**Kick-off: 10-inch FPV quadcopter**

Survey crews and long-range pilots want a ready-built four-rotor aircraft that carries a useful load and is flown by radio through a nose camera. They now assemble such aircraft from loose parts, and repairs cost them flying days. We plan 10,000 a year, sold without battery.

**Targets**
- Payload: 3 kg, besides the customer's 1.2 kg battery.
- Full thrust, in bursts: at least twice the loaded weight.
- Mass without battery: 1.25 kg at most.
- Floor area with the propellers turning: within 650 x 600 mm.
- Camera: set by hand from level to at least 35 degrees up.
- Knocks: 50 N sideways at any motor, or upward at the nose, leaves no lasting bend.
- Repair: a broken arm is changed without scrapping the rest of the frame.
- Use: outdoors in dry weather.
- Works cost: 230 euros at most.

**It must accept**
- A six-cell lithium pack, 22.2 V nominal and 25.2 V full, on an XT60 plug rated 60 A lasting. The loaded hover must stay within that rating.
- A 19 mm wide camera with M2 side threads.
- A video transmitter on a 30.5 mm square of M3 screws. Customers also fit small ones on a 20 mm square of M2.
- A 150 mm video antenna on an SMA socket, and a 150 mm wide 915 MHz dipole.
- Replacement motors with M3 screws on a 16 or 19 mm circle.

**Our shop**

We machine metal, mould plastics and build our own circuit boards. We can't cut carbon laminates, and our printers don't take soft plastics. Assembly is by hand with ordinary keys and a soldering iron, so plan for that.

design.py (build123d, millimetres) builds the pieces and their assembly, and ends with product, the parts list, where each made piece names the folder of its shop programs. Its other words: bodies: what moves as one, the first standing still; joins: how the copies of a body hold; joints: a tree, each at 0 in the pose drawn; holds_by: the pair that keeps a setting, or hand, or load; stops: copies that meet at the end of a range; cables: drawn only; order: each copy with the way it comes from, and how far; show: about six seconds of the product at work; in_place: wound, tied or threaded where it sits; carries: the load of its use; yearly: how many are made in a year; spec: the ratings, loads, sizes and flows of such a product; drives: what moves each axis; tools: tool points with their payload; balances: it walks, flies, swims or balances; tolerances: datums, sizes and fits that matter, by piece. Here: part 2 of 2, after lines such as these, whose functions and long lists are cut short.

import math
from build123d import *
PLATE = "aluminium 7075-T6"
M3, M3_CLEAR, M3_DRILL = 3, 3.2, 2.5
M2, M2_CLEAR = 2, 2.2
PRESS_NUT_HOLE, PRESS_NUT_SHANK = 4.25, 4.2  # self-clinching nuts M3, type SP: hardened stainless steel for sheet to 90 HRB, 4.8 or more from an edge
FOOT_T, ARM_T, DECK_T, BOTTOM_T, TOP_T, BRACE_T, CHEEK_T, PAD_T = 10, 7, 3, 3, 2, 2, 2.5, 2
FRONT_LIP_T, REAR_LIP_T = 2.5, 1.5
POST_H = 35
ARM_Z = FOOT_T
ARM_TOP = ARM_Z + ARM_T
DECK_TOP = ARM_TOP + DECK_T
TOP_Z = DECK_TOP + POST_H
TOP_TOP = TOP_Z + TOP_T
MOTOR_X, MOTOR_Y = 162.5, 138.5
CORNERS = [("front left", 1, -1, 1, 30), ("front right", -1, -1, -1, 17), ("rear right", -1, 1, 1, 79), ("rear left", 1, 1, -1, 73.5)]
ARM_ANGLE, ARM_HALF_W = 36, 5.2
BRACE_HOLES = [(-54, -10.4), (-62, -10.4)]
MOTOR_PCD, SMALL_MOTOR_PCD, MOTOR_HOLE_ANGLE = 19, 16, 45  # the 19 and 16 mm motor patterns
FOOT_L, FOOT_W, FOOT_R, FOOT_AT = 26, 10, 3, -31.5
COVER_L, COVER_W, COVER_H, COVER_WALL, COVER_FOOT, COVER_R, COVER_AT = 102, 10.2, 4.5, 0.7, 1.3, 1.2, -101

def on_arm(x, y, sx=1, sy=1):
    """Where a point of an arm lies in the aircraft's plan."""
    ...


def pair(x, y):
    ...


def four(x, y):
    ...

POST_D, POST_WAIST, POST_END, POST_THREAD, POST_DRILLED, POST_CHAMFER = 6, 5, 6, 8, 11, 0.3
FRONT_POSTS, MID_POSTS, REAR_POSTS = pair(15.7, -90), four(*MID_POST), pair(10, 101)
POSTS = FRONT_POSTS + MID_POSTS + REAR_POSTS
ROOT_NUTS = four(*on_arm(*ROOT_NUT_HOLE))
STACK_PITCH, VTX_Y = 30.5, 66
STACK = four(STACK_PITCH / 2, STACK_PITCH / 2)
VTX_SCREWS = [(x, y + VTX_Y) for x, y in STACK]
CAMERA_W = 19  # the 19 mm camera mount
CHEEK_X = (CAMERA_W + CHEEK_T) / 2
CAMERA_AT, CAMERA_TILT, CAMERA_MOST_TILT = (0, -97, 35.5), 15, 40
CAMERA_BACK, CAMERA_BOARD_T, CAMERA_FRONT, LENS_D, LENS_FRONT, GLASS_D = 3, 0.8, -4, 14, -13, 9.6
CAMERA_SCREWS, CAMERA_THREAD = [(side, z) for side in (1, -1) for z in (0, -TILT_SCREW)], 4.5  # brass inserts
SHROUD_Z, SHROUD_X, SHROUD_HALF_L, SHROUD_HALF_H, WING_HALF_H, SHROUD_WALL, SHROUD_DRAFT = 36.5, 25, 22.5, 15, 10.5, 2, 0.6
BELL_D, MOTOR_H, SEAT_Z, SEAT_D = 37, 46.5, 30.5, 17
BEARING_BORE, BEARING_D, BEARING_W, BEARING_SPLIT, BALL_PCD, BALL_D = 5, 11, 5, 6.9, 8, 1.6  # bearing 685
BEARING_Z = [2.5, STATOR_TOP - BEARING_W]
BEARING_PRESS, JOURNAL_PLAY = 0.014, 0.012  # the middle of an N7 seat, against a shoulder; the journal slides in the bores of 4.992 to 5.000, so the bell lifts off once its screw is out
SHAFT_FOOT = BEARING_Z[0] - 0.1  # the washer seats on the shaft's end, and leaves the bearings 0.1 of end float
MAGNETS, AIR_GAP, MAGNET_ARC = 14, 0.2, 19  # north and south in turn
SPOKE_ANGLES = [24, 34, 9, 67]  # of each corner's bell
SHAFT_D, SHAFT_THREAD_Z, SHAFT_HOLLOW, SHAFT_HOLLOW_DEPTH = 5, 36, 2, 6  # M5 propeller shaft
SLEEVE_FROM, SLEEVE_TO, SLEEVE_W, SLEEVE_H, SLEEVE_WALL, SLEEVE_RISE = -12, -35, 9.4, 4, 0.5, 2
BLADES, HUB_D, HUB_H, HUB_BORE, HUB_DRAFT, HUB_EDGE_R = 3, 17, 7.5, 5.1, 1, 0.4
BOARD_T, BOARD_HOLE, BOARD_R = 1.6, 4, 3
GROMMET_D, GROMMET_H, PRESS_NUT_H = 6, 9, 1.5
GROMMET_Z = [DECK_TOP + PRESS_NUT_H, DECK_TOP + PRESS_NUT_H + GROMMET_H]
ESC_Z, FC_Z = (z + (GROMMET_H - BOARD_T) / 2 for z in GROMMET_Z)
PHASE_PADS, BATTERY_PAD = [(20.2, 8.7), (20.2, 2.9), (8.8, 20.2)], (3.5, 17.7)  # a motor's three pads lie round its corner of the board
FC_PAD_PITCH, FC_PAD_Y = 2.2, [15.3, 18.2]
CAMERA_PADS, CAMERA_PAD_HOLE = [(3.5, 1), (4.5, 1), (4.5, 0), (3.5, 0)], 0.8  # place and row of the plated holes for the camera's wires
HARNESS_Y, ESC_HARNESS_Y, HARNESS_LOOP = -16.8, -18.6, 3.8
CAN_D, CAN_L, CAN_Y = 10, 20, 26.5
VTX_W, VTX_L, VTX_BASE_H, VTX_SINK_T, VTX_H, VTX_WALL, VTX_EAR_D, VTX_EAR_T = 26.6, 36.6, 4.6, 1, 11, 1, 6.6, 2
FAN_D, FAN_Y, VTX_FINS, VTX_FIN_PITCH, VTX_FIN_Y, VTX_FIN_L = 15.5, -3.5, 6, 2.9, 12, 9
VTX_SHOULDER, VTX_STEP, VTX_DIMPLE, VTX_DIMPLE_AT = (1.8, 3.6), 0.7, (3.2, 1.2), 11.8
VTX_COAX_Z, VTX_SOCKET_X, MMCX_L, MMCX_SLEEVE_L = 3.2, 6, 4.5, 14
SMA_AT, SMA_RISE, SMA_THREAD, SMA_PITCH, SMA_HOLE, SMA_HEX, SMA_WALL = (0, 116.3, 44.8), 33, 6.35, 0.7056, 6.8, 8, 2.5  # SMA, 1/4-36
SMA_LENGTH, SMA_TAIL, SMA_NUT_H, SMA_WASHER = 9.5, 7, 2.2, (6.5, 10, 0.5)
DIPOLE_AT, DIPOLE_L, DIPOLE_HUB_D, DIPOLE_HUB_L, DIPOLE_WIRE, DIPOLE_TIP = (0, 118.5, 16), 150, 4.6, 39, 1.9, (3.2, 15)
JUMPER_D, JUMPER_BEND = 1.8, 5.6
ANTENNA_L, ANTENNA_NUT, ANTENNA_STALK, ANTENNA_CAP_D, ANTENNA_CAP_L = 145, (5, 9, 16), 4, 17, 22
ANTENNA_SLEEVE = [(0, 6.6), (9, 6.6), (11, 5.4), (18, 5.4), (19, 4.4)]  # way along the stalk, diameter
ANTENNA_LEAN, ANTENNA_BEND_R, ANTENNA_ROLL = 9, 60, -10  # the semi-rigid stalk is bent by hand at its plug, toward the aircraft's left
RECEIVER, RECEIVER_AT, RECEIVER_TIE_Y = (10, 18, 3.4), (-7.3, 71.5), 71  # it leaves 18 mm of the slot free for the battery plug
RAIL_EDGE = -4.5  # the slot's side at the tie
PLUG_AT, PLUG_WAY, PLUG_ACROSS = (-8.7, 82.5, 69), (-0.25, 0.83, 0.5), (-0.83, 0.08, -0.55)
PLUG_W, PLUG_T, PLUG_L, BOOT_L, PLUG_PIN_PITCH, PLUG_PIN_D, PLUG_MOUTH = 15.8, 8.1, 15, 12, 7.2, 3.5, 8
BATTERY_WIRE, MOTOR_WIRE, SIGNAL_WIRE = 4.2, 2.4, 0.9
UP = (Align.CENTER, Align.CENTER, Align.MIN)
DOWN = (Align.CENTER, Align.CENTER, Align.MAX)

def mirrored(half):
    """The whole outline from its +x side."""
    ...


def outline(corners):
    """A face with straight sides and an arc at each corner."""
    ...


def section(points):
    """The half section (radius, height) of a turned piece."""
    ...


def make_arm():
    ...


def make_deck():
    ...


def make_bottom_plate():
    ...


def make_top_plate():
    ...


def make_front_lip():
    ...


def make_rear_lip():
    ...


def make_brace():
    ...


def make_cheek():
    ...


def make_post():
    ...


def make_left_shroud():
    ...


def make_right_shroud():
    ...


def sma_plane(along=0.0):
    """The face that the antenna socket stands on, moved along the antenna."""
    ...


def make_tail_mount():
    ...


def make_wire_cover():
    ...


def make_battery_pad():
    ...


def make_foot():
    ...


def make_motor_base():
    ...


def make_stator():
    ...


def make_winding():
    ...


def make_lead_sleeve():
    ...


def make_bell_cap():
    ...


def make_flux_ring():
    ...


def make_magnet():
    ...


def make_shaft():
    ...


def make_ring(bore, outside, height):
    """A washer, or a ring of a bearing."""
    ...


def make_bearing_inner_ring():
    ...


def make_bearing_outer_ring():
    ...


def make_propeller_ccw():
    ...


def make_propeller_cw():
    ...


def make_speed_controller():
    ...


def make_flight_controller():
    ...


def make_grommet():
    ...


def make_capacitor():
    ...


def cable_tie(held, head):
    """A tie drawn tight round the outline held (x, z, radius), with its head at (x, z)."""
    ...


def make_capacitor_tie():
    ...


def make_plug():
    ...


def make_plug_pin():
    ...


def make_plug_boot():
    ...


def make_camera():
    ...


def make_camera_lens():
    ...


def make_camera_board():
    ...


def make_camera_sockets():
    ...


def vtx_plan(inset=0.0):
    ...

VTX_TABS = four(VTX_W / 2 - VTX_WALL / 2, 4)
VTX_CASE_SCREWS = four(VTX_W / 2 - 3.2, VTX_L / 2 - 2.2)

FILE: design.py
def make_vtx_base():
    with BuildPart() as base:
        extrude(vtx_plan(), VTX_BASE_H)
        with BuildSketch():
            with Locations((0, STACK_PITCH / 2), (0, -STACK_PITCH / 2)):
                SlotCenterToCenter(STACK_PITCH, VTX_EAR_D - 0.6)
            with Locations(*STACK):
                Circle(VTX_EAR_D / 2)
        extrude(amount=VTX_EAR_T)
        extrude(Pos(0, 0, VTX_WALL) * vtx_plan(VTX_WALL), VTX_BASE_H, mode=Mode.SUBTRACT)
        with Locations(*STACK):
            Hole(M3 / 2)
        with Locations(*[(x, y, VTX_BASE_H) for x, y in VTX_TABS]):
            Box(2 * VTX_WALL, 2.4, 2.8, align=DOWN, mode=Mode.SUBTRACT)
        with Locations(*[(x, y, VTX_BASE_H / 2) for y in (-7.5, 0, 7.5) for x in (VTX_W / 2, -VTX_W / 2)]):
            Cylinder(0.5, 3 * VTX_WALL, rotation=(0, 90, 0), mode=Mode.SUBTRACT)
    return base.part


def make_vtx_board():
    with BuildPart() as board:
        extrude(Pos(0, 0, VTX_WALL) * vtx_plan(VTX_WALL + 0.2), BOARD_T)
        with Locations((0, 2, VTX_WALL + BOARD_T)):
            Box(18, 24, VTX_BASE_H - VTX_WALL - BOARD_T, align=UP)
    return board.part


def make_vtx_sink():
    with BuildPart() as sink:
        extrude(Pos(0, 0, VTX_BASE_H) * vtx_plan(), VTX_SINK_T)
        with Locations(*[(x, y, VTX_BASE_H) for x, y in VTX_TABS]):
            Box(VTX_WALL, 2.4, 1.6, align=DOWN)
        with BuildSketch(Plane.XY.offset(VTX_BASE_H + VTX_SINK_T)):
            with Locations((0, VTX_FIN_Y)):
                with GridLocations(VTX_FIN_PITCH, 0, VTX_FINS, 1):
                    SlotOverall(VTX_FIN_L - 0.6, 1.4, rotation=90)
        extrude(amount=VTX_H - VTX_BASE_H - VTX_SINK_T - 0.3)
    return sink.part


def make_vtx_fan():
    with BuildPart() as fan:
        with BuildSketch(Plane.XY.offset(VTX_BASE_H + VTX_SINK_T)):
            with Locations((0, FAN_Y)):
                Circle(FAN_D / 2 - 2.4)
                with PolarLocations(FAN_D / 2 - 1.6, 17):
                    Rectangle(3, 0.5, rotation=25)
        extrude(amount=VTX_H - VTX_BASE_H - VTX_SINK_T - VTX_WALL - 0.4)
    return fan.part


def make_vtx_cover():
    low = VTX_BASE_H + VTX_SINK_T
    with BuildPart() as cover:
        extrude(Pos(0, 0, low) * vtx_plan(), VTX_H - low)
        chamfer(cover.edges().group_by(Axis.Z)[-1], 0.8)
        with BuildSketch(Plane.XY.offset(VTX_H)):  # the top stands as a plateau over a shoulder
            Rectangle(2 * VTX_W, 2 * VTX_L)
            with Locations((0, VTX_L / 2)):
                RectangleRounded(VTX_W - 2 * VTX_SHOULDER[0], 2 * (VTX_L - VTX_SHOULDER[1]), 1, mode=Mode.SUBTRACT)
        extrude(amount=-VTX_STEP, mode=Mode.SUBTRACT)
        with BuildSketch(Plane.XY.offset(low + 1.6)):  # a corner recess with a rounded inner edge for each of the case's screws
            with Locations(*four(VTX_W / 2, VTX_L / 2)):
                RectangleRounded(9.6, 8.6, 2)
        extrude(amount=VTX_H, mode=Mode.SUBTRACT)
        with Locations((0, 0, low)):
            Box(VTX_W - 2 * VTX_WALL, VTX_L - 10.6, VTX_H - low - VTX_STEP - 0.6, align=UP, mode=Mode.SUBTRACT)
            Box(VTX_W - 11.6, VTX_L - 2 * VTX_WALL, VTX_H - low - VTX_STEP - 0.6, align=UP, mode=Mode.SUBTRACT)
        with BuildSketch(Plane.XY.offset(low)):  # the fan's guard, and slots over the fins
            with Locations((0, FAN_Y)):
                Circle(FAN_D / 2)
                with PolarLocations(0, 3, 60):
                    Rectangle(FAN_D, 1.8, align=(Align.MIN, Align.CENTER), mode=Mode.SUBTRACT)
                Circle(2.2, mode=Mode.SUBTRACT)
            with Locations((0, VTX_FIN_Y)):
                with GridLocations(VTX_FIN_PITCH, 0, VTX_FINS, 1):
                    SlotOverall(VTX_FIN_L, 1.9, rotation=90)
        extrude(amount=VTX_H, mode=Mode.SUBTRACT)
        with BuildSketch(Plane.XY.offset(VTX_H)):  # a rebate round the fan, and four oblong dimples
            with Locations((0, FAN_Y)):
                Circle(FAN_D / 2 + 0.5)
                with PolarLocations(VTX_DIMPLE_AT, 4, 45):
                    SlotOverall(*VTX_DIMPLE, rotation=90)
        extrude(amount=-0.25, mode=Mode.SUBTRACT)
        with Locations((0, 0, low + 1.2)):  # vents in the sides and the front
            with GridLocations(VTX_W, 2.4, 2, 10):
                Box(2.6, 1.2, VTX_H, align=UP, mode=Mode.SUBTRACT)
        with Locations((0, -VTX_L / 2, low + 2)):
            with GridLocations(2.4, 0, 6, 1):
                Box(1.2, 5, VTX_H, align=UP, mode=Mode.SUBTRACT)
        with Locations(*[(x, y, low + 1.6) for x, y in VTX_CASE_SCREWS]):  # heads of the case's own screws
            Cylinder(1.5, 1.1, align=UP)
        with Locations(*[(x, y, low + 2.1) for x, y in VTX_CASE_SCREWS]):
            for turn in (0, 90):
                Box(1.8, 0.45, 1, align=UP, rotation=(0, 0, turn), mode=Mode.SUBTRACT)
    return cover.part


def make_vtx_socket():
    with BuildPart() as socket:
        with Locations((VTX_SOCKET_X, -VTX_L / 2, VTX_COAX_Z + 1)):
            Box(8, 1.6, 3, align=(Align.CENTER, Align.MAX, Align.CENTER))
    return socket.part


def make_mmcx_plug():
    with BuildPart() as plug:
        revolve(outline([(r, y, 0) for r, y in [(0, 0), (1.6, 0), (1.6, 1), (2.3, 1), (2.3, 2.2), (1.9, 2.2), (1.9, 3), (2.3, 3), (2.3, MMCX_L), (0, MMCX_L)]]), Axis.Y)
    return plug.part


def make_mmcx_sleeve():
    with BuildPart() as sleeve:
        revolve(outline([(r, MMCX_L + y, 0) for r, y in [(0, 0), (2.2, 0), (2.2, MMCX_SLEEVE_L - 2), (1.5, MMCX_SLEEVE_L), (0, MMCX_SLEEVE_L)]]), Axis.Y)
    return sleeve.part


# ================================================================ Antennas; the origin of socket, washer, plug and stalk is on the mount's face
def make_sma_socket():
    with BuildPart() as socket:
        with Locations((0, 0, -SMA_WALL)):
            Cylinder(SMA_THREAD / 2, SMA_WALL + SMA_LENGTH, align=UP)
            Cylinder(2, SMA_TAIL - SMA_WALL, align=DOWN)
        with BuildSketch(Plane.XY.offset(-SMA_WALL)):
            RegularPolygon(SMA_HEX / 2, 6, major_radius=False, rotation=30)
        extrude(amount=-2)
    return socket.part


def make_sma_washer():
    with BuildPart() as washer:
        add(make_ring(*SMA_WASHER))
        with PolarLocations(SMA_WASHER[1] / 2, 12):
            Box(1.6, 1, SMA_WASHER[2], align=UP, mode=Mode.SUBTRACT)
    return washer.part


def make_nut(d, across_flats, height, collar=0.0):
    """A hexagon nut; a lock nut has a round collar on top."""
    flat, corner = across_flats / 2, across_flats / math.sqrt(3) + 0.01
    bevel = (corner - flat) * math.tan(math.radians(30))
    with BuildPart() as nut:
        with BuildSketch():
            RegularPolygon(flat, 6, major_radius=False)
        extrude(amount=height)
        revolve(section([(0, 0), (flat - 0.05, 0), (corner, bevel), (corner, height - bevel), (flat - 0.05, height), (0, height)]), Axis.Z, mode=Mode.INTERSECT)
        if collar:
            with Locations((0, 0, height)):
                Cone(flat - 0.25, flat - 0.8, collar, align=UP)
        Hole(d / 2)
    return nut.part


def make_antenna_plug():
    start, middle, end = ANTENNA_NUT
    with BuildPart() as plug:
        with Locations((0, 0, start)):
            Cylinder(SMA_HEX / 2 - 0.15, middle - start, align=UP)
        with BuildSketch(Plane.XY.offset(middle)):
            RegularPolygon(SMA_HEX / 2, 6, major_radius=False)
        extrude(amount=end - middle)
        Cylinder(SMA_THREAD / 2, SMA_LENGTH, align=UP, mode=Mode.SUBTRACT)
    return plug.part


def antenna_line():
    """The stalk's middle, from the plug to the cap."""
    start = ANTENNA_NUT[2]
    with BuildLine(Plane.XZ) as line:
        bend = JernArc((0, start), (0, 1), ANTENNA_BEND_R, -ANTENNA_LEAN)
        PolarLine(bend @ 1, ANTENNA_L - ANTENNA_CAP_L - start - bend.length, 90 - ANTENNA_LEAN)
    return line.wire()


def make_antenna_stalk():
    """Semi-rigid cable in a stepped shrink sleeve."""
    line = antenna_line()
    with BuildPart() as stalk:
        for along, d in ANTENNA_SLEEVE:
            with BuildSketch(Plane(line @ (along / line.length), x_dir=(0, 1, 0), z_dir=line % (along / line.length))):
                Circle(d / 2)
        loft(ruled=True)
        with BuildSketch(Plane.XY.offset(ANTENNA_NUT[2])):
            Circle(ANTENNA_STALK / 2)
        sweep(path=line)
    return stalk.part


def make_antenna_cap():
    top, r = ANTENNA_CAP_L, ANTENNA_CAP_D / 2
    with BuildPart() as cap:
        revolve(Plane.XZ * outline([(0, 0, 0), (3, 0, 0), (r, 5, 2), (r, top, 2.5), (4, top, 0), (3.5, top - 0.4, 0), (0, top - 0.4, 0)]), Axis.Z)
        with PolarLocations(2 * r - 0.7, 8):
            Cylinder(r, top, align=UP, mode=Mode.SUBTRACT)
    return cap.part


def make_dipole():
    end, (tip_d, tip_l), hub, wire = DIPOLE_L / 2, DIPOLE_TIP, DIPOLE_HUB_L / 2, DIPOLE_WIRE / 2
    half = [(end, 0, 0), (end, tip_d / 2, 1.2), (end - tip_l + 1, tip_d / 2, 0), (end - tip_l, wire, 0), (hub + 1, wire, 0), (hub, DIPOLE_HUB_D / 2, 0)]
    with BuildPart() as dipole:
        revolve(outline(mirrored(half)), Axis.X)
        with BuildSketch(Plane.YZ):
            RectangleRounded(8, 6, 1.5)
        extrude(amount=3, both=True)
    return dipole.part


def make_receiver():
    with BuildPart() as receiver:
        Box(*RECEIVER, align=DOWN)
        fillet(receiver.edges().filter_by(Axis.Y), 1)
    return receiver.part


def make_receiver_tie():
    """Round the receiver and the top plate's rail."""
    side, low = RECEIVER[0] / 2, -RECEIVER[2]
    return cable_tie([(side, low, 1), (side, 0, 0), (RAIL_EDGE - RECEIVER_AT[0], TOP_T, 0), (-side, TOP_T, 0), (-side, low, 1)], (-1.5, low))


# ================================================================ Standard parts
def make_button_screw(length):
    """ISO 7380, M3."""
    with BuildPart() as screw:
        with BuildSketch(Plane.XZ):
            with BuildLine():
                Polyline((1.3, 1.65), (0, 1.65), (0, -length), (1.15, -length), (M3 / 2, 0.35 - length), (M3 / 2, 0), (2.85, 0), (2.85, 0.25))
                RadiusArc((2.85, 0.25), (1.3, 1.65), -3)
            make_face()
        revolve(axis=Axis.Z)
        with BuildSketch(Plane.XY.offset(1.65)):
            RegularPolygon(1, 6, major_radius=False)
        extrude(amount=-1.1, mode=Mode.SUBTRACT)
    return screw.part


def make_camera_screw():
    """ISO 4762, M2 x 6."""
    with BuildPart() as screw:
        Cylinder(1.9, 2, align=UP)
        Cylinder(M2 / 2, 6, align=DOWN)
        with BuildSketch(Plane.XY.offset(2)):
            RegularPolygon(0.75, 6, major_radius=False)
        extrude(amount=-1.1, mode=Mode.SUBTRACT)
    return screw.part


def make_press_nut():
    with BuildPart() as nut:
        Cylinder(3.15, PRESS_NUT_H, align=UP)
        Cylinder(PRESS_NUT_SHANK / 2, 0.9, align=DOWN)
        Hole(M3 / 2)
    return nut.part


# ================================================================ Places
FLIP = Rot(180, 0, 0)
MOTORS = [Pos(sx * MOTOR_X, sy * MOTOR_Y, ARM_TOP) * Rot(0, 0, math.degrees(math.atan2(sy * math.sin(math.radians(ARM_ANGLE)), sx * math.cos(math.radians(ARM_ANGLE))))) for _, sx, sy, _, _ in CORNERS]
BELLS = [Pos(sx * MOTOR_X, sy * MOTOR_Y, ARM_TOP) * Rot(0, 0, angle) for (_, sx, sy, _, _), angle in zip(CORNERS, SPOKE_ANGLES)]
PROPELLERS = [Pos(sx * MOTOR_X, sy * MOTOR_Y, ARM_TOP + SEAT_Z) * Rot(0, 0, angle) for _, sx, sy, _, angle in CORNERS]
BRACE_SCREWS = [on_arm(*hole, sx, sy) for sx in (1, -1) for sy in (1, -1) for hole in BRACE_HOLES]
CAMERA = Pos(*CAMERA_AT) * Rot(-CAMERA_TILT, 0, 0)
VTX = Pos(0, VTX_Y, DECK_TOP)
MMCX = VTX * Pos(0, VTX_L / 2, VTX_COAX_Z)
SMA = Location(sma_plane())
PLUG = Location(Plane(PLUG_AT, x_dir=Vector(PLUG_WAY).cross(Vector(PLUG_ACROSS)).cross(Vector(PLUG_WAY)), z_dir=PLUG_WAY))
WASHER_M3, WASHER_M5, WAVE_WASHER_M2 = (3.2, 7, 0.5), (5.3, 10, 1), (2.2, 5, 0.5)

if __name__ == "__main__":
    arm, brace, cheek, post, cover, foot = make_arm(), make_brace(), make_cheek(), make_post(), make_wire_cover(), make_foot()
    base, stator, winding, sleeve = make_motor_base(), make_stator(), make_winding(), make_lead_sleeve()
    cap, ring, magnet, shaft = make_bell_cap(), make_flux_ring(), make_magnet(), make_shaft()
    outer_ring, inner_ring = make_bearing_outer_ring(), make_bearing_inner_ring()
    ccw, cw, grommet, pin = make_propeller_ccw(), make_propeller_cw(), make_grommet(), make_plug_pin()
    screw = {length: make_button_screw(length) for length in (6, 8, 10, 12, 16, 20, 25)}
    press_nut, stack_nut, prop_nut, camera_screw = make_press_nut(), make_nut(M3, 5.5, 2.4), make_nut(SHAFT_D, 8, 4.7, 1.5), make_camera_screw()
    shaft_washer, prop_washer, wave_washer = make_ring(*WASHER_M3), make_ring(*WASHER_M5), make_ring(*WAVE_WASHER_M2)
    assembly = Compound(children=[
        Location((0, 0, ARM_TOP)) * make_deck(),  # Deck-1
        *[m * Pos(0, 0, -ARM_T / 2) * Rot(0 if c[1] * c[2] > 0 else 180, 0, 0) * arm for m, c in zip(MOTORS, CORNERS)],  # Arm
        Location((0, 0, ARM_Z - BOTTOM_T)) * make_bottom_plate(),  # Bottom plate-1
        Location((0, 0, TOP_Z)) * make_top_plate(),  # Top plate-1
        *[Location((0, 0, ARM_Z - BRACE_T), (0, 0, turn)) * brace for turn in (0, 180)],  # Brace
        Location((0, 0, ARM_TOP - FRONT_LIP_T)) * make_front_lip(),  # Front lip-1
        Location((0, 0, ARM_TOP - REAR_LIP_T)) * make_rear_lip(),  # Rear lip-1
        *[Location(Plane((x, 0, DECK_TOP), x_dir=(0, 1, 0), z_dir=(1, 0, 0))) * cheek for x in (CHEEK_X, -CHEEK_X)],  # Cheek
        *[Location((x, y, DECK_TOP)) * post for x, y in POSTS],  # Post
        Location((0, 0, SHROUD_Z)) * make_left_shroud(),  # Left shroud-1
        Location((0, 0, SHROUD_Z), (0, 0, 180)) * make_right_shroud(),  # Right shroud-1
        Location() * make_tail_mount(),  # Tail mount-1
        Location((0, 0, TOP_TOP)) * make_battery_pad(),  # Battery pad-1
        *[m * Pos(COVER_AT, 0, 0) * cover for m in MOTORS],  # Wire cover
        *[m * Pos(FOOT_AT, 0, -ARM_TOP) * foot for m in MOTORS],  # Foot
        *[Location((x, y, DECK_TOP)) * press_nut for x, y in ROOT_NUTS + STACK],  # Deck nut
        *[Pos(x, y, ARM_Z - BRACE_T) * FLIP * press_nut for x, y in BRACE_SCREWS],  # Brace nut
        *[Pos(x, y, ARM_Z - BOTTOM_T) * FLIP * screw[16] for x, y in ROOT_NUTS],  # Root screw
        *[Pos(x, y, ARM_Z - BOTTOM_T) * FLIP * screw[20] for x, y in MID_POSTS],  # Post screw
        *[Pos(x, y, ARM_TOP - t) * FLIP * screw[10] for places, t in [(FRONT_POSTS, FRONT_LIP_T), (REAR_POSTS, REAR_LIP_T)] for x, y in places],  # Lip screw
        *[Pos(x, y, ARM_TOP) * screw[12] for x, y in BRACE_SCREWS],  # Brace screw
        *[Pos(x, y, TOP_TOP) * screw[6] for x, y in POSTS],  # Top screw
        *[m * base for m in MOTORS],  # Motor base
        *[m * stator for m in MOTORS],  # Stator
        *[m * winding for m in MOTORS],  # Winding
        *[m * sleeve for m in MOTORS],  # Lead sleeve
        *[m * Pos(0, 0, z) * outer_ring for m in MOTORS for z in BEARING_Z],  # Bearing outer ring
        *[b * Pos(0, 0, z) * inner_ring for b in BELLS for z in BEARING_Z],  # Bearing inner ring
        *[b * cap for b in BELLS],  # Bell cap
        *[b * ring for b in BELLS],  # Flux ring
        *[b * Rot(0, 0, 360 * k / MAGNETS) * magnet for b in BELLS for k in range(0, MAGNETS, 2)],  # North magnet
        *[b * Rot(0, 0, 360 * k / MAGNETS) * magnet for b in BELLS for k in range(1, MAGNETS, 2)],  # South magnet
        *[b * shaft for b in BELLS],  # Shaft
        *[b * Pos(0, 0, SHAFT_FOOT - WASHER_M3[2]) * shaft_washer for b in BELLS],  # Shaft washer
        *[b * Pos(0, 0, SHAFT_FOOT - WASHER_M3[2]) * FLIP * screw[6] for b in BELLS],  # Shaft screw

        *[m * Rot(0, 0, MOTOR_HOLE_ANGLE + 90 * k) * Pos(MOTOR_PCD / 2, 0, -ARM_T) * FLIP * screw[10] for m in MOTORS for k in range(4)],  # Motor screw
        *[p * ccw for p, c in zip(PROPELLERS, CORNERS) if c[3] > 0],  # Propeller CCW
        *[p * cw for p, c in zip(PROPELLERS, CORNERS) if c[3] < 0],  # Propeller CW
        *[p * Pos(0, 0, HUB_H) * prop_washer for p in PROPELLERS],  # Propeller washer
        *[p * Pos(0, 0, HUB_H + WASHER_M5[2]) * prop_nut for p in PROPELLERS],  # Propeller nut
        *[Pos(x, y, ARM_TOP) * FLIP * screw[25] for x, y in STACK],  # Stack screw
        *[Location((x, y, z)) * grommet for z in GROMMET_Z for x, y in STACK],  # Grommet
        Location((0, 0, ESC_Z)) * make_speed_controller(),  # Speed controller-1
        Location((0, 0, FC_Z)) * make_flight_controller(),  # Flight controller-1
        *[Location((x, y, GROMMET_Z[1] + GROMMET_H)) * stack_nut for x, y in STACK],  # Stack nut
        Location((0, CAN_Y, ESC_Z + BOARD_T + CAN_D / 2)) * make_capacitor(),  # Capacitor-1
        Location((0, CAN_Y + CAN_L / 2, ESC_Z)) * make_capacitor_tie(),  # Capacitor tie-1
        PLUG * make_plug(),  # Battery plug-1
        *[PLUG * Pos(x, y, 0) * pin for x, y in pair(PLUG_PIN_PITCH / 2, 0)],  # Plug pin
        PLUG * make_plug_boot(),  # Plug boot-1
        CAMERA * make_camera(),  # Camera-1
        CAMERA * make_camera_lens(),  # Camera lens-1
        CAMERA * make_camera_board(),  # Camera board-1
        CAMERA * make_camera_sockets(),  # Camera socket-1
        *[CAMERA * Pos(side * (CAMERA_W / 2 + CHEEK_T), 0, z) * Rot(0, side * 90, 0) * wave_washer for side, z in CAMERA_SCREWS],  # Camera washer
        *[CAMERA * Pos(side * (CAMERA_W / 2 + CHEEK_T + WAVE_WASHER_M2[2]), 0, z) * Rot(0, side * 90, 0) * camera_screw for side, z in CAMERA_SCREWS],  # Camera screw
        VTX * make_vtx_base(),  # Transmitter base-1
        VTX * make_vtx_board(),  # Transmitter board-1
        VTX * make_vtx_sink(),  # Transmitter heat sink-1
        VTX * make_vtx_fan(),  # Transmitter fan-1
        VTX * make_vtx_cover(),  # Transmitter cover-1
        VTX * make_vtx_socket(),  # Transmitter socket-1
        MMCX * make_mmcx_plug(),  # Jumper plug-1
        MMCX * make_mmcx_sleeve(),  # Jumper sleeve-1
        *[Pos(x, y, ARM_TOP) * FLIP * screw[8] for x, y in VTX_SCREWS],  # Transmitter screw
        SMA * make_sma_socket(),  # Antenna socket-1
        SMA * make_sma_washer(),  # Antenna socket washer-1
        SMA * Pos(0, 0, SMA_WASHER[2]) * make_nut(SMA_THREAD, SMA_HEX, SMA_NUT_H),  # Antenna socket nut-1
        SMA * make_antenna_plug(),  # Antenna plug-1
        SMA * Rot(0, 0, ANTENNA_ROLL) * make_antenna_stalk(),  # Antenna stalk-1
        SMA * Rot(0, 0, ANTENNA_ROLL) * Pos(antenna_line() @ 1) * Rot(0, ANTENNA_LEAN, 0) * make_antenna_cap(),  # Antenna cap-1
        Location(DIPOLE_AT) * make_dipole(),  # Dipole-1
        Location((*RECEIVER_AT, TOP_Z)) * make_receiver(),  # Receiver-1
        Location((RECEIVER_AT[0], RECEIVER_TIE_Y, TOP_Z)) * make_receiver_tie(),  # Receiver tie-1
    ])


# ================================================================ Wiring
WIRE_COLOURS = {"black": "#242426", "red": "#e8403a", "yellow": "#e6c84a", "white": "#e0e0e0", "blue": "#3b5aa8", "pink": "#c9a39a"}


def cable(d, colour, points, bodies=()):
    """A cable through points; bodies names those of its first points that are not on the frame."""
    points = [Vector(p) for p in points]
    legs = [(b - a).normalized() for a, b in zip(points, points[1:])]
    ways = [legs[0], *[(a + b).normalized() for a, b in zip(legs, legs[1:])], legs[-1]]
    on = [*bodies, *["frame"] * len(points)]
    return {"d": d, "finish": WIRE_COLOURS[colour] + " plastic", "through": [[body, [round(v, 2) for v in p], [round(v, 3) for v in way]] for body, p, way in zip(on, points, ways)]}


def place(location, *point):
    return (location * Pos(*point)).position


def motor_lead(sx, sy, k):
    """Lead k runs down the arm, under the shroud's wing, and past the stack screw to its pad."""
    t, r, top = (k - 1) * (MOTOR_WIRE + 0.1), MOTOR_WIRE / 2, ESC_Z + BOARD_T
    along = [(SLEEVE_FROM, SLEEVE_H / 2 + SLEEVE_RISE), (SLEEVE_TO, SLEEVE_H / 2), (COVER_AT + COVER_L / 2, r + 0.3), (COVER_AT, r + 0.3), (COVER_AT - COVER_L / 2, r + 0.3), (-163, 2.6), (-173, 4.9), (-182, 7.4)]
    inside = [[(16.4, 24.8, 26.8), (18.6, 20, 29.2), (20.1, 14.6, 29.3)], [(11.9, 25, 28.2), (10.2, 18, 31), (11, 11, 30.8), (15, 5.8, 29.7)], [(10.4, 29.2, 25.8), (8.8, 24.6, 28)]][k]
    points = [(*on_arm(x, t, sx, sy), ARM_TOP + z) for x, z in along] + [(sx * x, sy * y, z) for x, y, z in inside + [(*PHASE_PADS[k], top + r + 0.3)]]
    return cable(MOTOR_WIRE, "black", points)


def battery_lead(side, colour):
    x, y = BATTERY_PAD
    pin = -side * PLUG_PIN_PITCH / 2
    return cable(BATTERY_WIRE, colour, [(side * x, y, ESC_Z + BOARD_T), (side * 4, 23.3, 35), (side * 2.8, 32.5, 45), (side * 2.25, 50, 56.2), (side * 2.4 - 1.6, 66, 62.6 + side * 0.8),
                                        place(PLUG, pin, 0, -2), place(PLUG, pin, 0, BOOT_L - 4)])


def fc_pad(k, row, end):
    """The k-th solder pad from the middle, in the inner or outer row at the front (-1) or the rear (1)."""
    return Vector(k * FC_PAD_PITCH, end * FC_PAD_Y[row], FC_Z + BOARD_T + SIGNAL_WIRE / 2)


def camera_wire(k, colour):
    """The three are twisted. They arch up behind the camera, which gives the slack that its tilt takes."""
    x, pad = 4.4 + 1.25 * k, fc_pad(*CAMERA_PADS[k], -1)
    twist = []
    for n in range(13):
        t, angle = n / 12, math.radians(90 * n + 120 * k - 150)
        twist.append(Vector(3.2 - 5 * t * (1 - t), -72 + 40 * t, 39.5 + (1 - t) * (3 + 16 * t * (1 - t))) + 0.55 * Vector(math.cos(angle), 0, math.sin(angle)))
    return cable(SIGNAL_WIRE, colour, [place(CAMERA, x, CAMERA_BACK + 5.3, 7.3), place(CAMERA, x, CAMERA_BACK + 10, 7.3), *twist, pad + (-1.5, -5.5, 2 + 0.6 * k), pad], ["camera"] * 2)


def vtx_wire(k, colour):
    pad, socket = fc_pad(k - 0.5, 1, 1), place(VTX, VTX_SOCKET_X + k - 1.5, -VTX_L / 2 - 1.6, VTX_COAX_Z + 1)
    return cable(SIGNAL_WIRE, colour, [pad, (k - 1.4, 24, 37.8), (k - 1.4, 31, 38.6), (k + 2.5, 38.6, 39.8 - 0.6 * k), (k + 6.6, 41.6, 33), socket + (2.2, -3.6, 3.4), socket])


def receiver_wire(k, colour):
    """Its loop lets the top plate be laid aside with the receiver on it."""
    x = [-15.2, -16.4, -11, -9.8][k]
    pad, end = fc_pad(k - 4.5, 1, 1), Vector(RECEIVER_AT[0] + 1.5 * k - 2.2, RECEIVER_AT[1] - RECEIVER[1] / 2, TOP_Z - RECEIVER[2] / 2)
    return cable(SIGNAL_WIRE, colour, [pad, pad + (-0.5, -5, 1.6), (x, 6, 38.6), (x - 0.6, 0, 41), (x - 0.4, -1.5, 45.5), (x + 1, 2.5, 49.3), (k - 10, 16, 50.5), (k - 5.5, 29, 51.5), (k - 5, 36, 52), end + (0, -8, -1), end])


def dipole_lead():
    """Its spare loop under the receiver gives the 55 mm that the top plate needs to be lifted and laid aside."""
    x, end = RECEIVER_AT[0], RECEIVER_AT[1] + RECEIVER[1] / 2
    loop = [(x, end, TOP_Z - 2), (x, end + 4, 53), (x, end + 7.7, 49.3), (x, end + 4, 45.6), (x, 72, 45.6), (x - 1, 65.5, 46.4), (x - 1.5, 61.8, 43), (x - 1, 65.5, 39.4)]
    return cable(1.1, "black", [*loop, (x, 80, 41.5), (-7, 89, 41.5), (-5.8, 94, 35.5), (-3.6, 96.5, 28.5), (-2.5, 102.5, 20.6), (-1, 109, 16), (0, DIPOLE_AT[1] - 4, DIPOLE_AT[2])])


def jumper():
    """Out through the mount, round its spare loop, and up into the antenna socket: two bends that make an S."""
    def bend(centre, side, angles):
        return [centre + JUMPER_BEND * Vector(0, side * math.sin(math.radians(a)), -math.cos(math.radians(a))) for a in angles]

    start, upper = place(MMCX, 0, MMCX_L + MMCX_SLEEVE_L, 0), place(SMA, 0, JUMPER_BEND, -SMA_TAIL)
    loop = bend(upper - (0, 0, 2 * JUMPER_BEND), 1, range(0, 180, 30))
    return cable(JUMPER_D, "pink", [start, start + (0, 2, -0.3), loop[0] + (0, -2.8, 0.65), *loop, *bend(upper, -1, [*range(30, 150, 30), 180 - SMA_RISE])])


def harness_wire(k):
    x, low, high = k - 3.5, ESC_Z + BOARD_T + 1.5, FC_Z - 1.5
    loop = [(x, -27 - HARNESS_LOOP * math.sin(n * math.pi / 4), low + 2.8 - HARNESS_LOOP * math.cos(n * math.pi / 4)) for n in range(5)]
    return cable(SIGNAL_WIRE, "red" if k == 7 else "blue", [(x, ESC_HARNESS_Y - 3, low), *loop, (x, -23, high + 0.9), (x, HARNESS_Y - 2.5, high)])


# Battery rail: a 6S pack (22.2 V, 25.2 V full; it is not supplied, but its two straps come in the box), XT60 plug and 12 AWG leads to the speed controller. The capacitor lies across its pads.
# A hover with the full payload takes 45 A. The flight controller reads the sum of the four shunts, and holds it to the plug's 60 A lasting, to 140 A for 4 s
# and to 240 A for 1.5 s, which warm the leads by 36 and 39 K. Like all such aircraft it has no fuse, which would drop it.
# Each motor: three 18 AWG leads from its own bridge of 40 V transistors on the speed controller. The channel's processor reads its own shunt, holds the motor to 60 A
# and stops it when it is blocked. The board loses 7 W in a loaded hover, in the propellers' wash. There are no brakes or encoders: the controller reads the back-EMF.
# The eight-way harness takes battery, ground, four motor commands, current signal and telemetry between the boards.
# 5 V, 2.5 A from the flight controller: camera (5 V, ground, video) and receiver (5 V, ground, serial in and out). 3.3 V stays on the board.
# 9 V, 2.5 A from the flight controller: video transmitter and its fan (9 V, ground, video, serial control).
# Stop: the radio's disarm switch or the lost-link failsafe stops the motors; pulling the plug cuts all power.
CABLES = [
    *[motor_lead(sx, sy, k) for _, sx, sy, _, _ in CORNERS for k in range(3)],
    battery_lead(-1, "red"), battery_lead(1, "black"),
    *[harness_wire(k) for k in range(8)],
    *[camera_wire(k, colour) for k, colour in enumerate(["yellow", "black", "red"])],
    *[vtx_wire(k, colour) for k, colour in enumerate(["white", "yellow", "black", "red"])],
    *[receiver_wire(k, colour) for k, colour in enumerate(["white", "yellow", "black", "red"])],
    jumper(),
    dipole_lead(),
]


# ================================================================ Product
def copies(name, first, last=None):
    return [f"{name}-{k}" for k in range(first, (last or first) + 1)]


def made(folder, material, finish, **more):
    return {"folder": folder, "material": material, "finish": finish, **more}


def bought(name, finish, material, grams, *threads):
    return {"bought": name, "finish": finish, "material": material, "grams": grams, **({"threads": list(threads)} if threads else {})}


def thread(male, d, pitch, start, end):
    return {"male": male, "d": d, "pitch": pitch, "from": list(start), "to": list(end)}


def black_screw(length):
    return {"bought": f"ISO7380 M3x{length}", "finish": "blackened steel"}


def put(names, way=(0, 0, 1), travel=40):
    return {"put": names if isinstance(names, list) else [names], "from": [round(v, 4) for v in way], "travel": travel}


def propeller_of(n):
    return f"Propeller {'CCW' if CORNERS[n - 1][3] > 0 else 'CW'}-{(n + 1) // 2}"


def magnets_of(n):
    return [copy for pole in ("North", "South") for copy in copies(f"{pole} magnet", MAGNETS // 2 * (n - 1) + 1, MAGNETS // 2 * n)]


def motor_steps(n):
    bell = [{"put": [f"Bell cap-{n}"]}, put(f"Shaft-{n}", BELOW), put(f"Flux ring-{n}", BELOW), put(magnets_of(n), BELOW)]
    steps = [{"put": [f"Motor base-{n}"]},
             put([f"Bearing outer ring-{2 * n - 1}", f"Bearing inner ring-{2 * n - 1}"], BELOW), put([f"Bearing outer ring-{2 * n}", f"Bearing inner ring-{2 * n}"]),
             put([f"Stator-{n}", f"Winding-{n}", f"Lead sleeve-{n}"]), {"group": f"bell {n}", "steps": bell}, put(f"@bell {n}"),
             put(f"Shaft washer-{n}", BELOW), put(f"Shaft screw-{n}", BELOW)]
    return [{"group": f"motor {n}", "steps": steps}, put(f"@motor {n}")]


def motor_joins(n):
    return [[f"Stator-{n}", f"Motor base-{n}", "glue"], [f"Shaft-{n}", f"Bell cap-{n}", "press"], [f"Flux ring-{n}", f"Bell cap-{n}", "glue"],
            [f"Shaft screw-{n}", f"Shaft-{n}", "glue"], *[[screw, f"Motor base-{n}", "glue"] for screw in copies("Motor screw", 4 * n - 3, 4 * n)],  # a thread lock that a key undoes
            *[[magnet, f"Flux ring-{n}", "glue"] for magnet in magnets_of(n)],
            *[[f"Bearing outer ring-{k}", f"Motor base-{n}", "press"] for k in (2 * n - 1, 2 * n)],
            [f"Wire cover-{n}", f"Arm-{n}", "glue"], [f"Foot-{n}", f"Arm-{n}", "glue"]]  # adhesive tape


def rotor_body(n):
    return [f"{name}-{n}" for name in ("Bell cap", "Flux ring", "Shaft", "Shaft washer", "Shaft screw", "Propeller washer", "Propeller nut")] + [
        propeller_of(n), *magnets_of(n), *copies("Bearing inner ring", 2 * n - 1, 2 * n)]


BELOW, ANTENNA_WAY = (0, 0, -1), sma_plane().z_dir
ROTORS = {n: corner[0] + " rotor" for n, corner in enumerate(CORNERS, 1)}
STATOR = "wound stator 3115, 12 slots, 900 rpm/V, 25 V 60 A, with leads"
PLUG_UNIT, CAMERA_UNIT = "XT60H battery plug, 60 A, with boot", "FPV camera 19 mm, 1800 TVL, 5 V 0.6 W"
VTX_UNIT, ANTENNA_UNIT = "video transmitter 5.8 GHz 2.5 W, 9 V, with heat sink, fan and MMCX jumper", "antenna 5.8 GHz, 150 mm, SMA"
TIE = "cable tie 2.5 x 100, cut short"
CAMERA_PARTS = ["Camera-1", "Camera lens-1", "Camera board-1", "Camera socket-1"]
VTX_PARTS = [f"Transmitter {part}-1" for part in ("base", "board", "heat sink", "fan", "cover", "socket")] + ["Jumper plug-1", "Jumper sleeve-1"]
PLATE_LOOK, BLACK_ANODISED, GOLD = "#3a3a3c anodised aluminium", "#2e2e30 anodised aluminium", "gold"

product = {
    "name": "10-inch FPV quadcopter",
    "yearly": 10000,
    "pieces": {
        "Deck": made("deck", PLATE, PLATE_LOOK), "Arm": made("arm", PLATE, PLATE_LOOK), "Bottom plate": made("bottom_plate", PLATE, PLATE_LOOK),
        "Top plate": made("top_plate", PLATE, PLATE_LOOK), "Brace": made("brace", PLATE, PLATE_LOOK), "Cheek": made("cheek", PLATE, PLATE_LOOK),
        "Front lip": made("front_lip", PLATE, PLATE_LOOK), "Rear lip": made("rear_lip", PLATE, PLATE_LOOK),
        "Post": made("post", "aluminium 6061-T6", BLACK_ANODISED, threads=[thread(False, M3, 0.5, (0, 0, 0), (0, 0, POST_THREAD)), thread(False, M3, 0.5, (0, 0, POST_H), (0, 0, POST_H - POST_THREAD))]),
        "Left shroud": made("left_shroud", "PA6", "#353537 plastic"), "Right shroud": made("right_shroud", "PA6", "#353537 plastic"),
        "Tail mount": made("tail_mount", "TPU", "#303032 plastic"),
        "Wire cover": made("wire_cover", "PVC", "clear"),
        "Battery pad": made("battery_pad", "rubber", "#2c2c2c rubber"),
        "Foot": made("foot", "foam", "#2a2a2a foam"),
        "Motor base": made("motor_base", "aluminium 7075-T6", BLACK_ANODISED),
        "Bell cap": made("bell_cap", "aluminium 6061-T6", BLACK_ANODISED),  # an alloy that doesn't crack round the pressed shaft in damp air
        "Flux ring": made("flux_ring", "mild steel S235", "#303032 paint"),
        "Shaft": made("shaft", "stainless steel 420", "stainless steel"),
        "Propeller CCW": made("propeller_ccw", "PA6-GF30", "#404042 plastic"),
        "Propeller CW": made("propeller_cw", "PA6-GF30", "#404042 plastic"),
        "Speed controller": made("speed_controller", "FR4", "black plastic"),
        "Flight controller": made("flight_controller", "FR4", "black plastic"),
        "Stator": bought(STATOR, "#3f5a3a paint", "electrical steel", 41), "Winding": bought(STATOR, "copper", "copper", 19), "Lead sleeve": bought(STATOR, "black rubber", "rubber", 0.3),
        **{f"{pole} magnet": bought(f"arc magnet N52H, 15 x 5.4 x 1.3, {pole.lower()} pole inside", "nickel", "neodymium", 0.8) for pole in ("North", "South")},
        "Bearing outer ring": {"bought": "BEARING 685"}, "Bearing inner ring": {"bought": "BEARING 685"},
        "Shaft washer": {"bought": "ISO7089 M3"}, "Shaft screw": black_screw(6), "Motor screw": black_screw(10),
        "Propeller washer": {"bought": "ISO7089 M5", "finish": "blackened steel"}, "Propeller nut": {"bought": "ISO7040 M5", "finish": "blackened steel"},
        "Deck nut": {"bought": "CLINCH M3", "finish": "blackened steel"}, "Brace nut": {"bought": "CLINCH M3", "finish": "blackened steel"},
        "Root screw": black_screw(16), "Post screw": black_screw(20), "Lip screw": black_screw(10), "Brace screw": black_screw(12), "Top screw": black_screw(6),
        "Stack screw": black_screw(25), "Transmitter screw": black_screw(8), "Camera screw": {"bought": "ISO4762 M2x6", "finish": "blackened steel"},
        "Stack nut": bought("nylon nut M3", "black plastic", "PA6", 0.05, thread(False, M3, 0.5, (0, 0, 0), (0, 0, 2.4))),
        "Grommet": bought("silicone damping grommet M3, 6 x 9", "#8a4a26 rubber", "silicone", 0.2),
        "Capacitor": bought("electrolytic capacitor 1000 uF 35 V, low ESR, 10 x 20, with sleeved legs", "#4a5260 plastic", "aluminium", 3),
        "Capacitor tie": bought(TIE, "black plastic", "PA6", 0.15), "Receiver tie": bought(TIE, "black plastic", "PA6", 0.15),
        "Battery plug": bought(PLUG_UNIT, "#f2b040 plastic", "PA6", 1.6), "Plug pin": bought(PLUG_UNIT, GOLD, "brass", 1.1), "Plug boot": bought(PLUG_UNIT, "#58585a plastic", "PA6", 0.8),
        "Camera": bought(CAMERA_UNIT, "#1e1e20 plastic", "ABS", 6, *[thread(False, M2, 0.4, (side * CAMERA_W / 2, 0, z), (side * (CAMERA_W / 2 - CAMERA_THREAD), 0, z)) for side, z in CAMERA_SCREWS]),
        "Camera lens": bought(CAMERA_UNIT, "#34303c glass", "glass", 0.5), "Camera board": bought(CAMERA_UNIT, "black plastic", "FR4", 0.8),
        "Camera socket": bought(CAMERA_UNIT, "#d8d4c8 plastic", "PA6", 0.2), "Camera washer": {"bought": "DIN137 M2", "finish": "blackened steel"},
        "Transmitter base": bought(VTX_UNIT, "#4a4c50 anodised aluminium", "aluminium", 5, *[thread(False, M3, 0.5, (x, y, 0), (x, y, VTX_EAR_T)) for x, y in STACK]),
        "Transmitter board": bought(VTX_UNIT, "green plastic", "FR4", 6), "Transmitter heat sink": bought(VTX_UNIT, "#d9733a anodised aluminium", "aluminium", 4),
        "Transmitter fan": bought(VTX_UNIT, "black plastic", "PBT", 2), "Transmitter cover": bought(VTX_UNIT, "#4a4c50 anodised aluminium", "aluminium", 4),
        "Transmitter socket": bought(VTX_UNIT, "white plastic", "PA6", 0.2),
        "Jumper plug": bought(VTX_UNIT, GOLD, "brass", 0.6), "Jumper sleeve": bought(VTX_UNIT, "black rubber", "rubber", 0.2),
        # The socket and its nut come with the transmitter's jumper
        "Antenna socket": bought("SMA bulkhead socket of the coaxial jumper", GOLD, "brass", 3, thread(True, SMA_THREAD, SMA_PITCH, (0, 0, -SMA_WALL), (0, 0, SMA_LENGTH))),
        "Antenna socket washer": bought("SMA toothed lock washer 1/4", GOLD, "brass", 0.15),
        "Antenna socket nut": bought("SMA nut 1/4-36", GOLD, "brass", 0.4, thread(False, SMA_THREAD, SMA_PITCH, (0, 0, 0), (0, 0, SMA_NUT_H))),
        "Antenna plug": bought(ANTENNA_UNIT, GOLD, "brass", 3.5, thread(False, SMA_THREAD, SMA_PITCH, (0, 0, ANTENNA_NUT[0]), (0, 0, SMA_LENGTH))),
        "Antenna stalk": bought(ANTENNA_UNIT, "#303032 rubber", "copper", 6), "Antenna cap": bought(ANTENNA_UNIT, "#4c4e58 plastic", "PC", 3.5),
        "Dipole": bought("T dipole antenna 915 MHz", "#2c2c2e plastic", "TPU", 3.5),
        "Receiver": bought("receiver 915 MHz, 5 V, in shrink sleeve", "#9a9a9c plastic", "FR4", 1.2),
    },
    "tolerances": {"Motor base": {"features": [{"at": [0, 0, z + BEARING_W / 2], "d": BEARING_D - BEARING_PRESS, "size": "JS7"} for z in BEARING_Z]}},  # the bearings' N7 seats
    "bodies": {"frame": ["Deck-1"], **{name: rotor_body(n) for n, name in ROTORS.items()}, "camera": CAMERA_PARTS + copies("Camera washer", 1, 4) + copies("Camera screw", 1, 4)},
    "joins": [
        *[join for n in ROTORS for join in motor_joins(n)],
        *[[nut, "Deck-1", "press"] for nut in copies("Deck nut", 1, 8)],
        *[[f"Brace nut-{k + 1}", f"Brace-{k // 4 + 1}", "press"] for k in range(8)],
        *[[f"{side} shroud-1", f"Post-{post}", "snap"] for side, post in [("Left", 3), ("Left", 5), ("Right", 4), ("Right", 6)]],
        *[["Tail mount-1", post, "press"] for post in copies("Post", 7, 8)],
        ["Dipole-1", "Tail mount-1", "snap"],
        ["Battery pad-1", "Top plate-1", "glue"], ["Receiver-1", "Top plate-1", "glue"],  # adhesive tape
        ["Capacitor-1", "Speed controller-1", "solder"],
        *[["Capacitor tie-1", held, "tie"] for held in ("Capacitor-1", "Speed controller-1")],
        *[["Receiver tie-1", held, "tie"] for held in ("Receiver-1", "Top plate-1")],
    ],
    "joints": [
        *[{"name": ROTORS[n], "type": "hinge", "on": "frame", "moves": ROTORS[n], "at": [sx * MOTOR_X, sy * MOTOR_Y, ARM_TOP + BEARING_Z[1]], "axis": [0, 0, way]} for n, (_, sx, sy, way, _) in enumerate(CORNERS, 1)],
        {"name": "camera tilt", "type": "hinge", "on": "frame", "moves": "camera", "at": list(CAMERA_AT), "axis": [-1, 0, 0], "range": [-CAMERA_TILT, CAMERA_MOST_TILT - CAMERA_TILT], "holds_by": ["Camera-1", "Cheek-1"]},
    ],
    "stops": [{"joint": "camera tilt", "at": at, "between": ["Camera screw-2", "Cheek-1"]} for at in (-CAMERA_TILT, CAMERA_MOST_TILT - CAMERA_TILT)],
    # Direct drives: 0.47 N m at 44 A in the winding, 0.62 N m at each channel's limit of 60 A, 13,100 rpm at full throttle. A hover with the full payload takes 0.21 N m.
    "drives": [{"joint": name, "by": [f"Stator-{n}", f"Flux ring-{n}"], "rated": 0.47, "peak": 0.62, "speed": 13100 * 6, "brake": False} for n, name in ROTORS.items()],
    "tools": [{"on": "Top plate-1", "at": [0, 0, TOP_TOP + PAD_T], "payload_kg": 3}],
    "balances": True,
    "cables": CABLES,
    "order": [
        {"put": ["Deck-1"]}, put(copies("Deck nut", 1, 8)), put(copies("Stack screw", 1, 4), BELOW),
        put(copies("Arm", 1, 4), BELOW), put("Bottom plate-1", BELOW), put(copies("Root screw", 1, 4), BELOW), put(copies("Post", 3, 6)), put(copies("Post screw", 1, 4), BELOW),
        *[step for n in (1, 2) for step in ({"group": f"brace {n}", "steps": [{"put": [f"Brace-{n}"]}, put(copies("Brace nut", 4 * n - 3, 4 * n), BELOW)]}, put(f"@brace {n}", BELOW))],
        put(copies("Brace screw", 1, 8)),
        put(["Front lip-1", "Rear lip-1"], BELOW), put(copies("Post", 1, 2) + copies("Post", 7, 8)), put(copies("Lip screw", 1, 4), BELOW),
        *[step for n in ROTORS for step in motor_steps(n)], put(copies("Motor screw", 1, 16), BELOW),
        put(VTX_PARTS), put(copies("Transmitter screw", 1, 4), BELOW),
        {"group": "power stage", "steps": [{"put": ["Speed controller-1"]}, put(copies("Grommet", 1, 4)), put("Capacitor-1"), {"put": ["Capacitor tie-1"], "in_place": "tied"}]}, put("@power stage"),
        put(copies("Wire cover", 1, 4)),
        {"group": "control stage", "steps": [{"put": ["Flight controller-1"]}, put(copies("Grommet", 5, 8))]}, put("@control stage"), put(copies("Stack nut", 1, 4)),
        {"group": "tail", "steps": [{"put": ["Tail mount-1"]}, put("Antenna socket-1", -ANTENNA_WAY), put("Antenna socket washer-1", ANTENNA_WAY), put("Antenna socket nut-1", ANTENNA_WAY), put("Dipole-1", (0, 1, 0))]}, put("@tail", travel=50),
        {"group": "nose", "steps": [{"put": CAMERA_PARTS}, put("Cheek-1", (1, 0, 0)), put("Cheek-2", (-1, 0, 0)),
                                    *[put(copies(name, first, first + 1), (side, 0, 0)) for name in ("Camera washer", "Camera screw") for first, side in ((1, 1), (3, -1))]]}, put("@nose", travel=50),
        put("Left shroud-1", (1, 0, 0)), put("Right shroud-1", (-1, 0, 0)),
        {"group": "lid", "steps": [{"put": ["Top plate-1"]}, put("Receiver-1", BELOW), {"put": ["Receiver tie-1"], "in_place": "tied"}]}, put("@lid"), put(copies("Top screw", 1, 8)), put("Battery pad-1"),
        put(["Battery plug-1", "Plug pin-1", "Plug pin-2", "Plug boot-1"], PLUG_WAY),  # it is soldered on with the speed controller, and passed through the top plate's slot
        put(["Antenna plug-1", "Antenna stalk-1", "Antenna cap-1"], ANTENNA_WAY), put(copies("Foot", 1, 4), BELOW),
        put([propeller_of(n) for n in ROTORS]), put(copies("Propeller washer", 1, 4)), put(copies("Propeller nut", 1, 4)),
    ],
    "show": [
        {"move": {"camera tilt": CAMERA_MOST_TILT - CAMERA_TILT}, "seconds": 1},
        {"move": {name: 360 for name in ROTORS.values()}, "seconds": 1.5},
        {"move": {name: 2880 for name in ROTORS.values()}, "seconds": 3, "steady": True},
        {"move": {"camera tilt": 0}, "seconds": 0.7},
    ],
    "carries": [{"on": ["Battery pad-1"], "newtons": 41}],  # 3 kg of payload on a battery of 1.2 kg
    "spec": {"grams": 1130, "volts": 22.2,
             "loads": [{"on": "Motor base-3", "newtons": 42, "way": [0, 0, 1], "at": [-MOTOR_X, MOTOR_Y, ARM_TOP]}]},
}
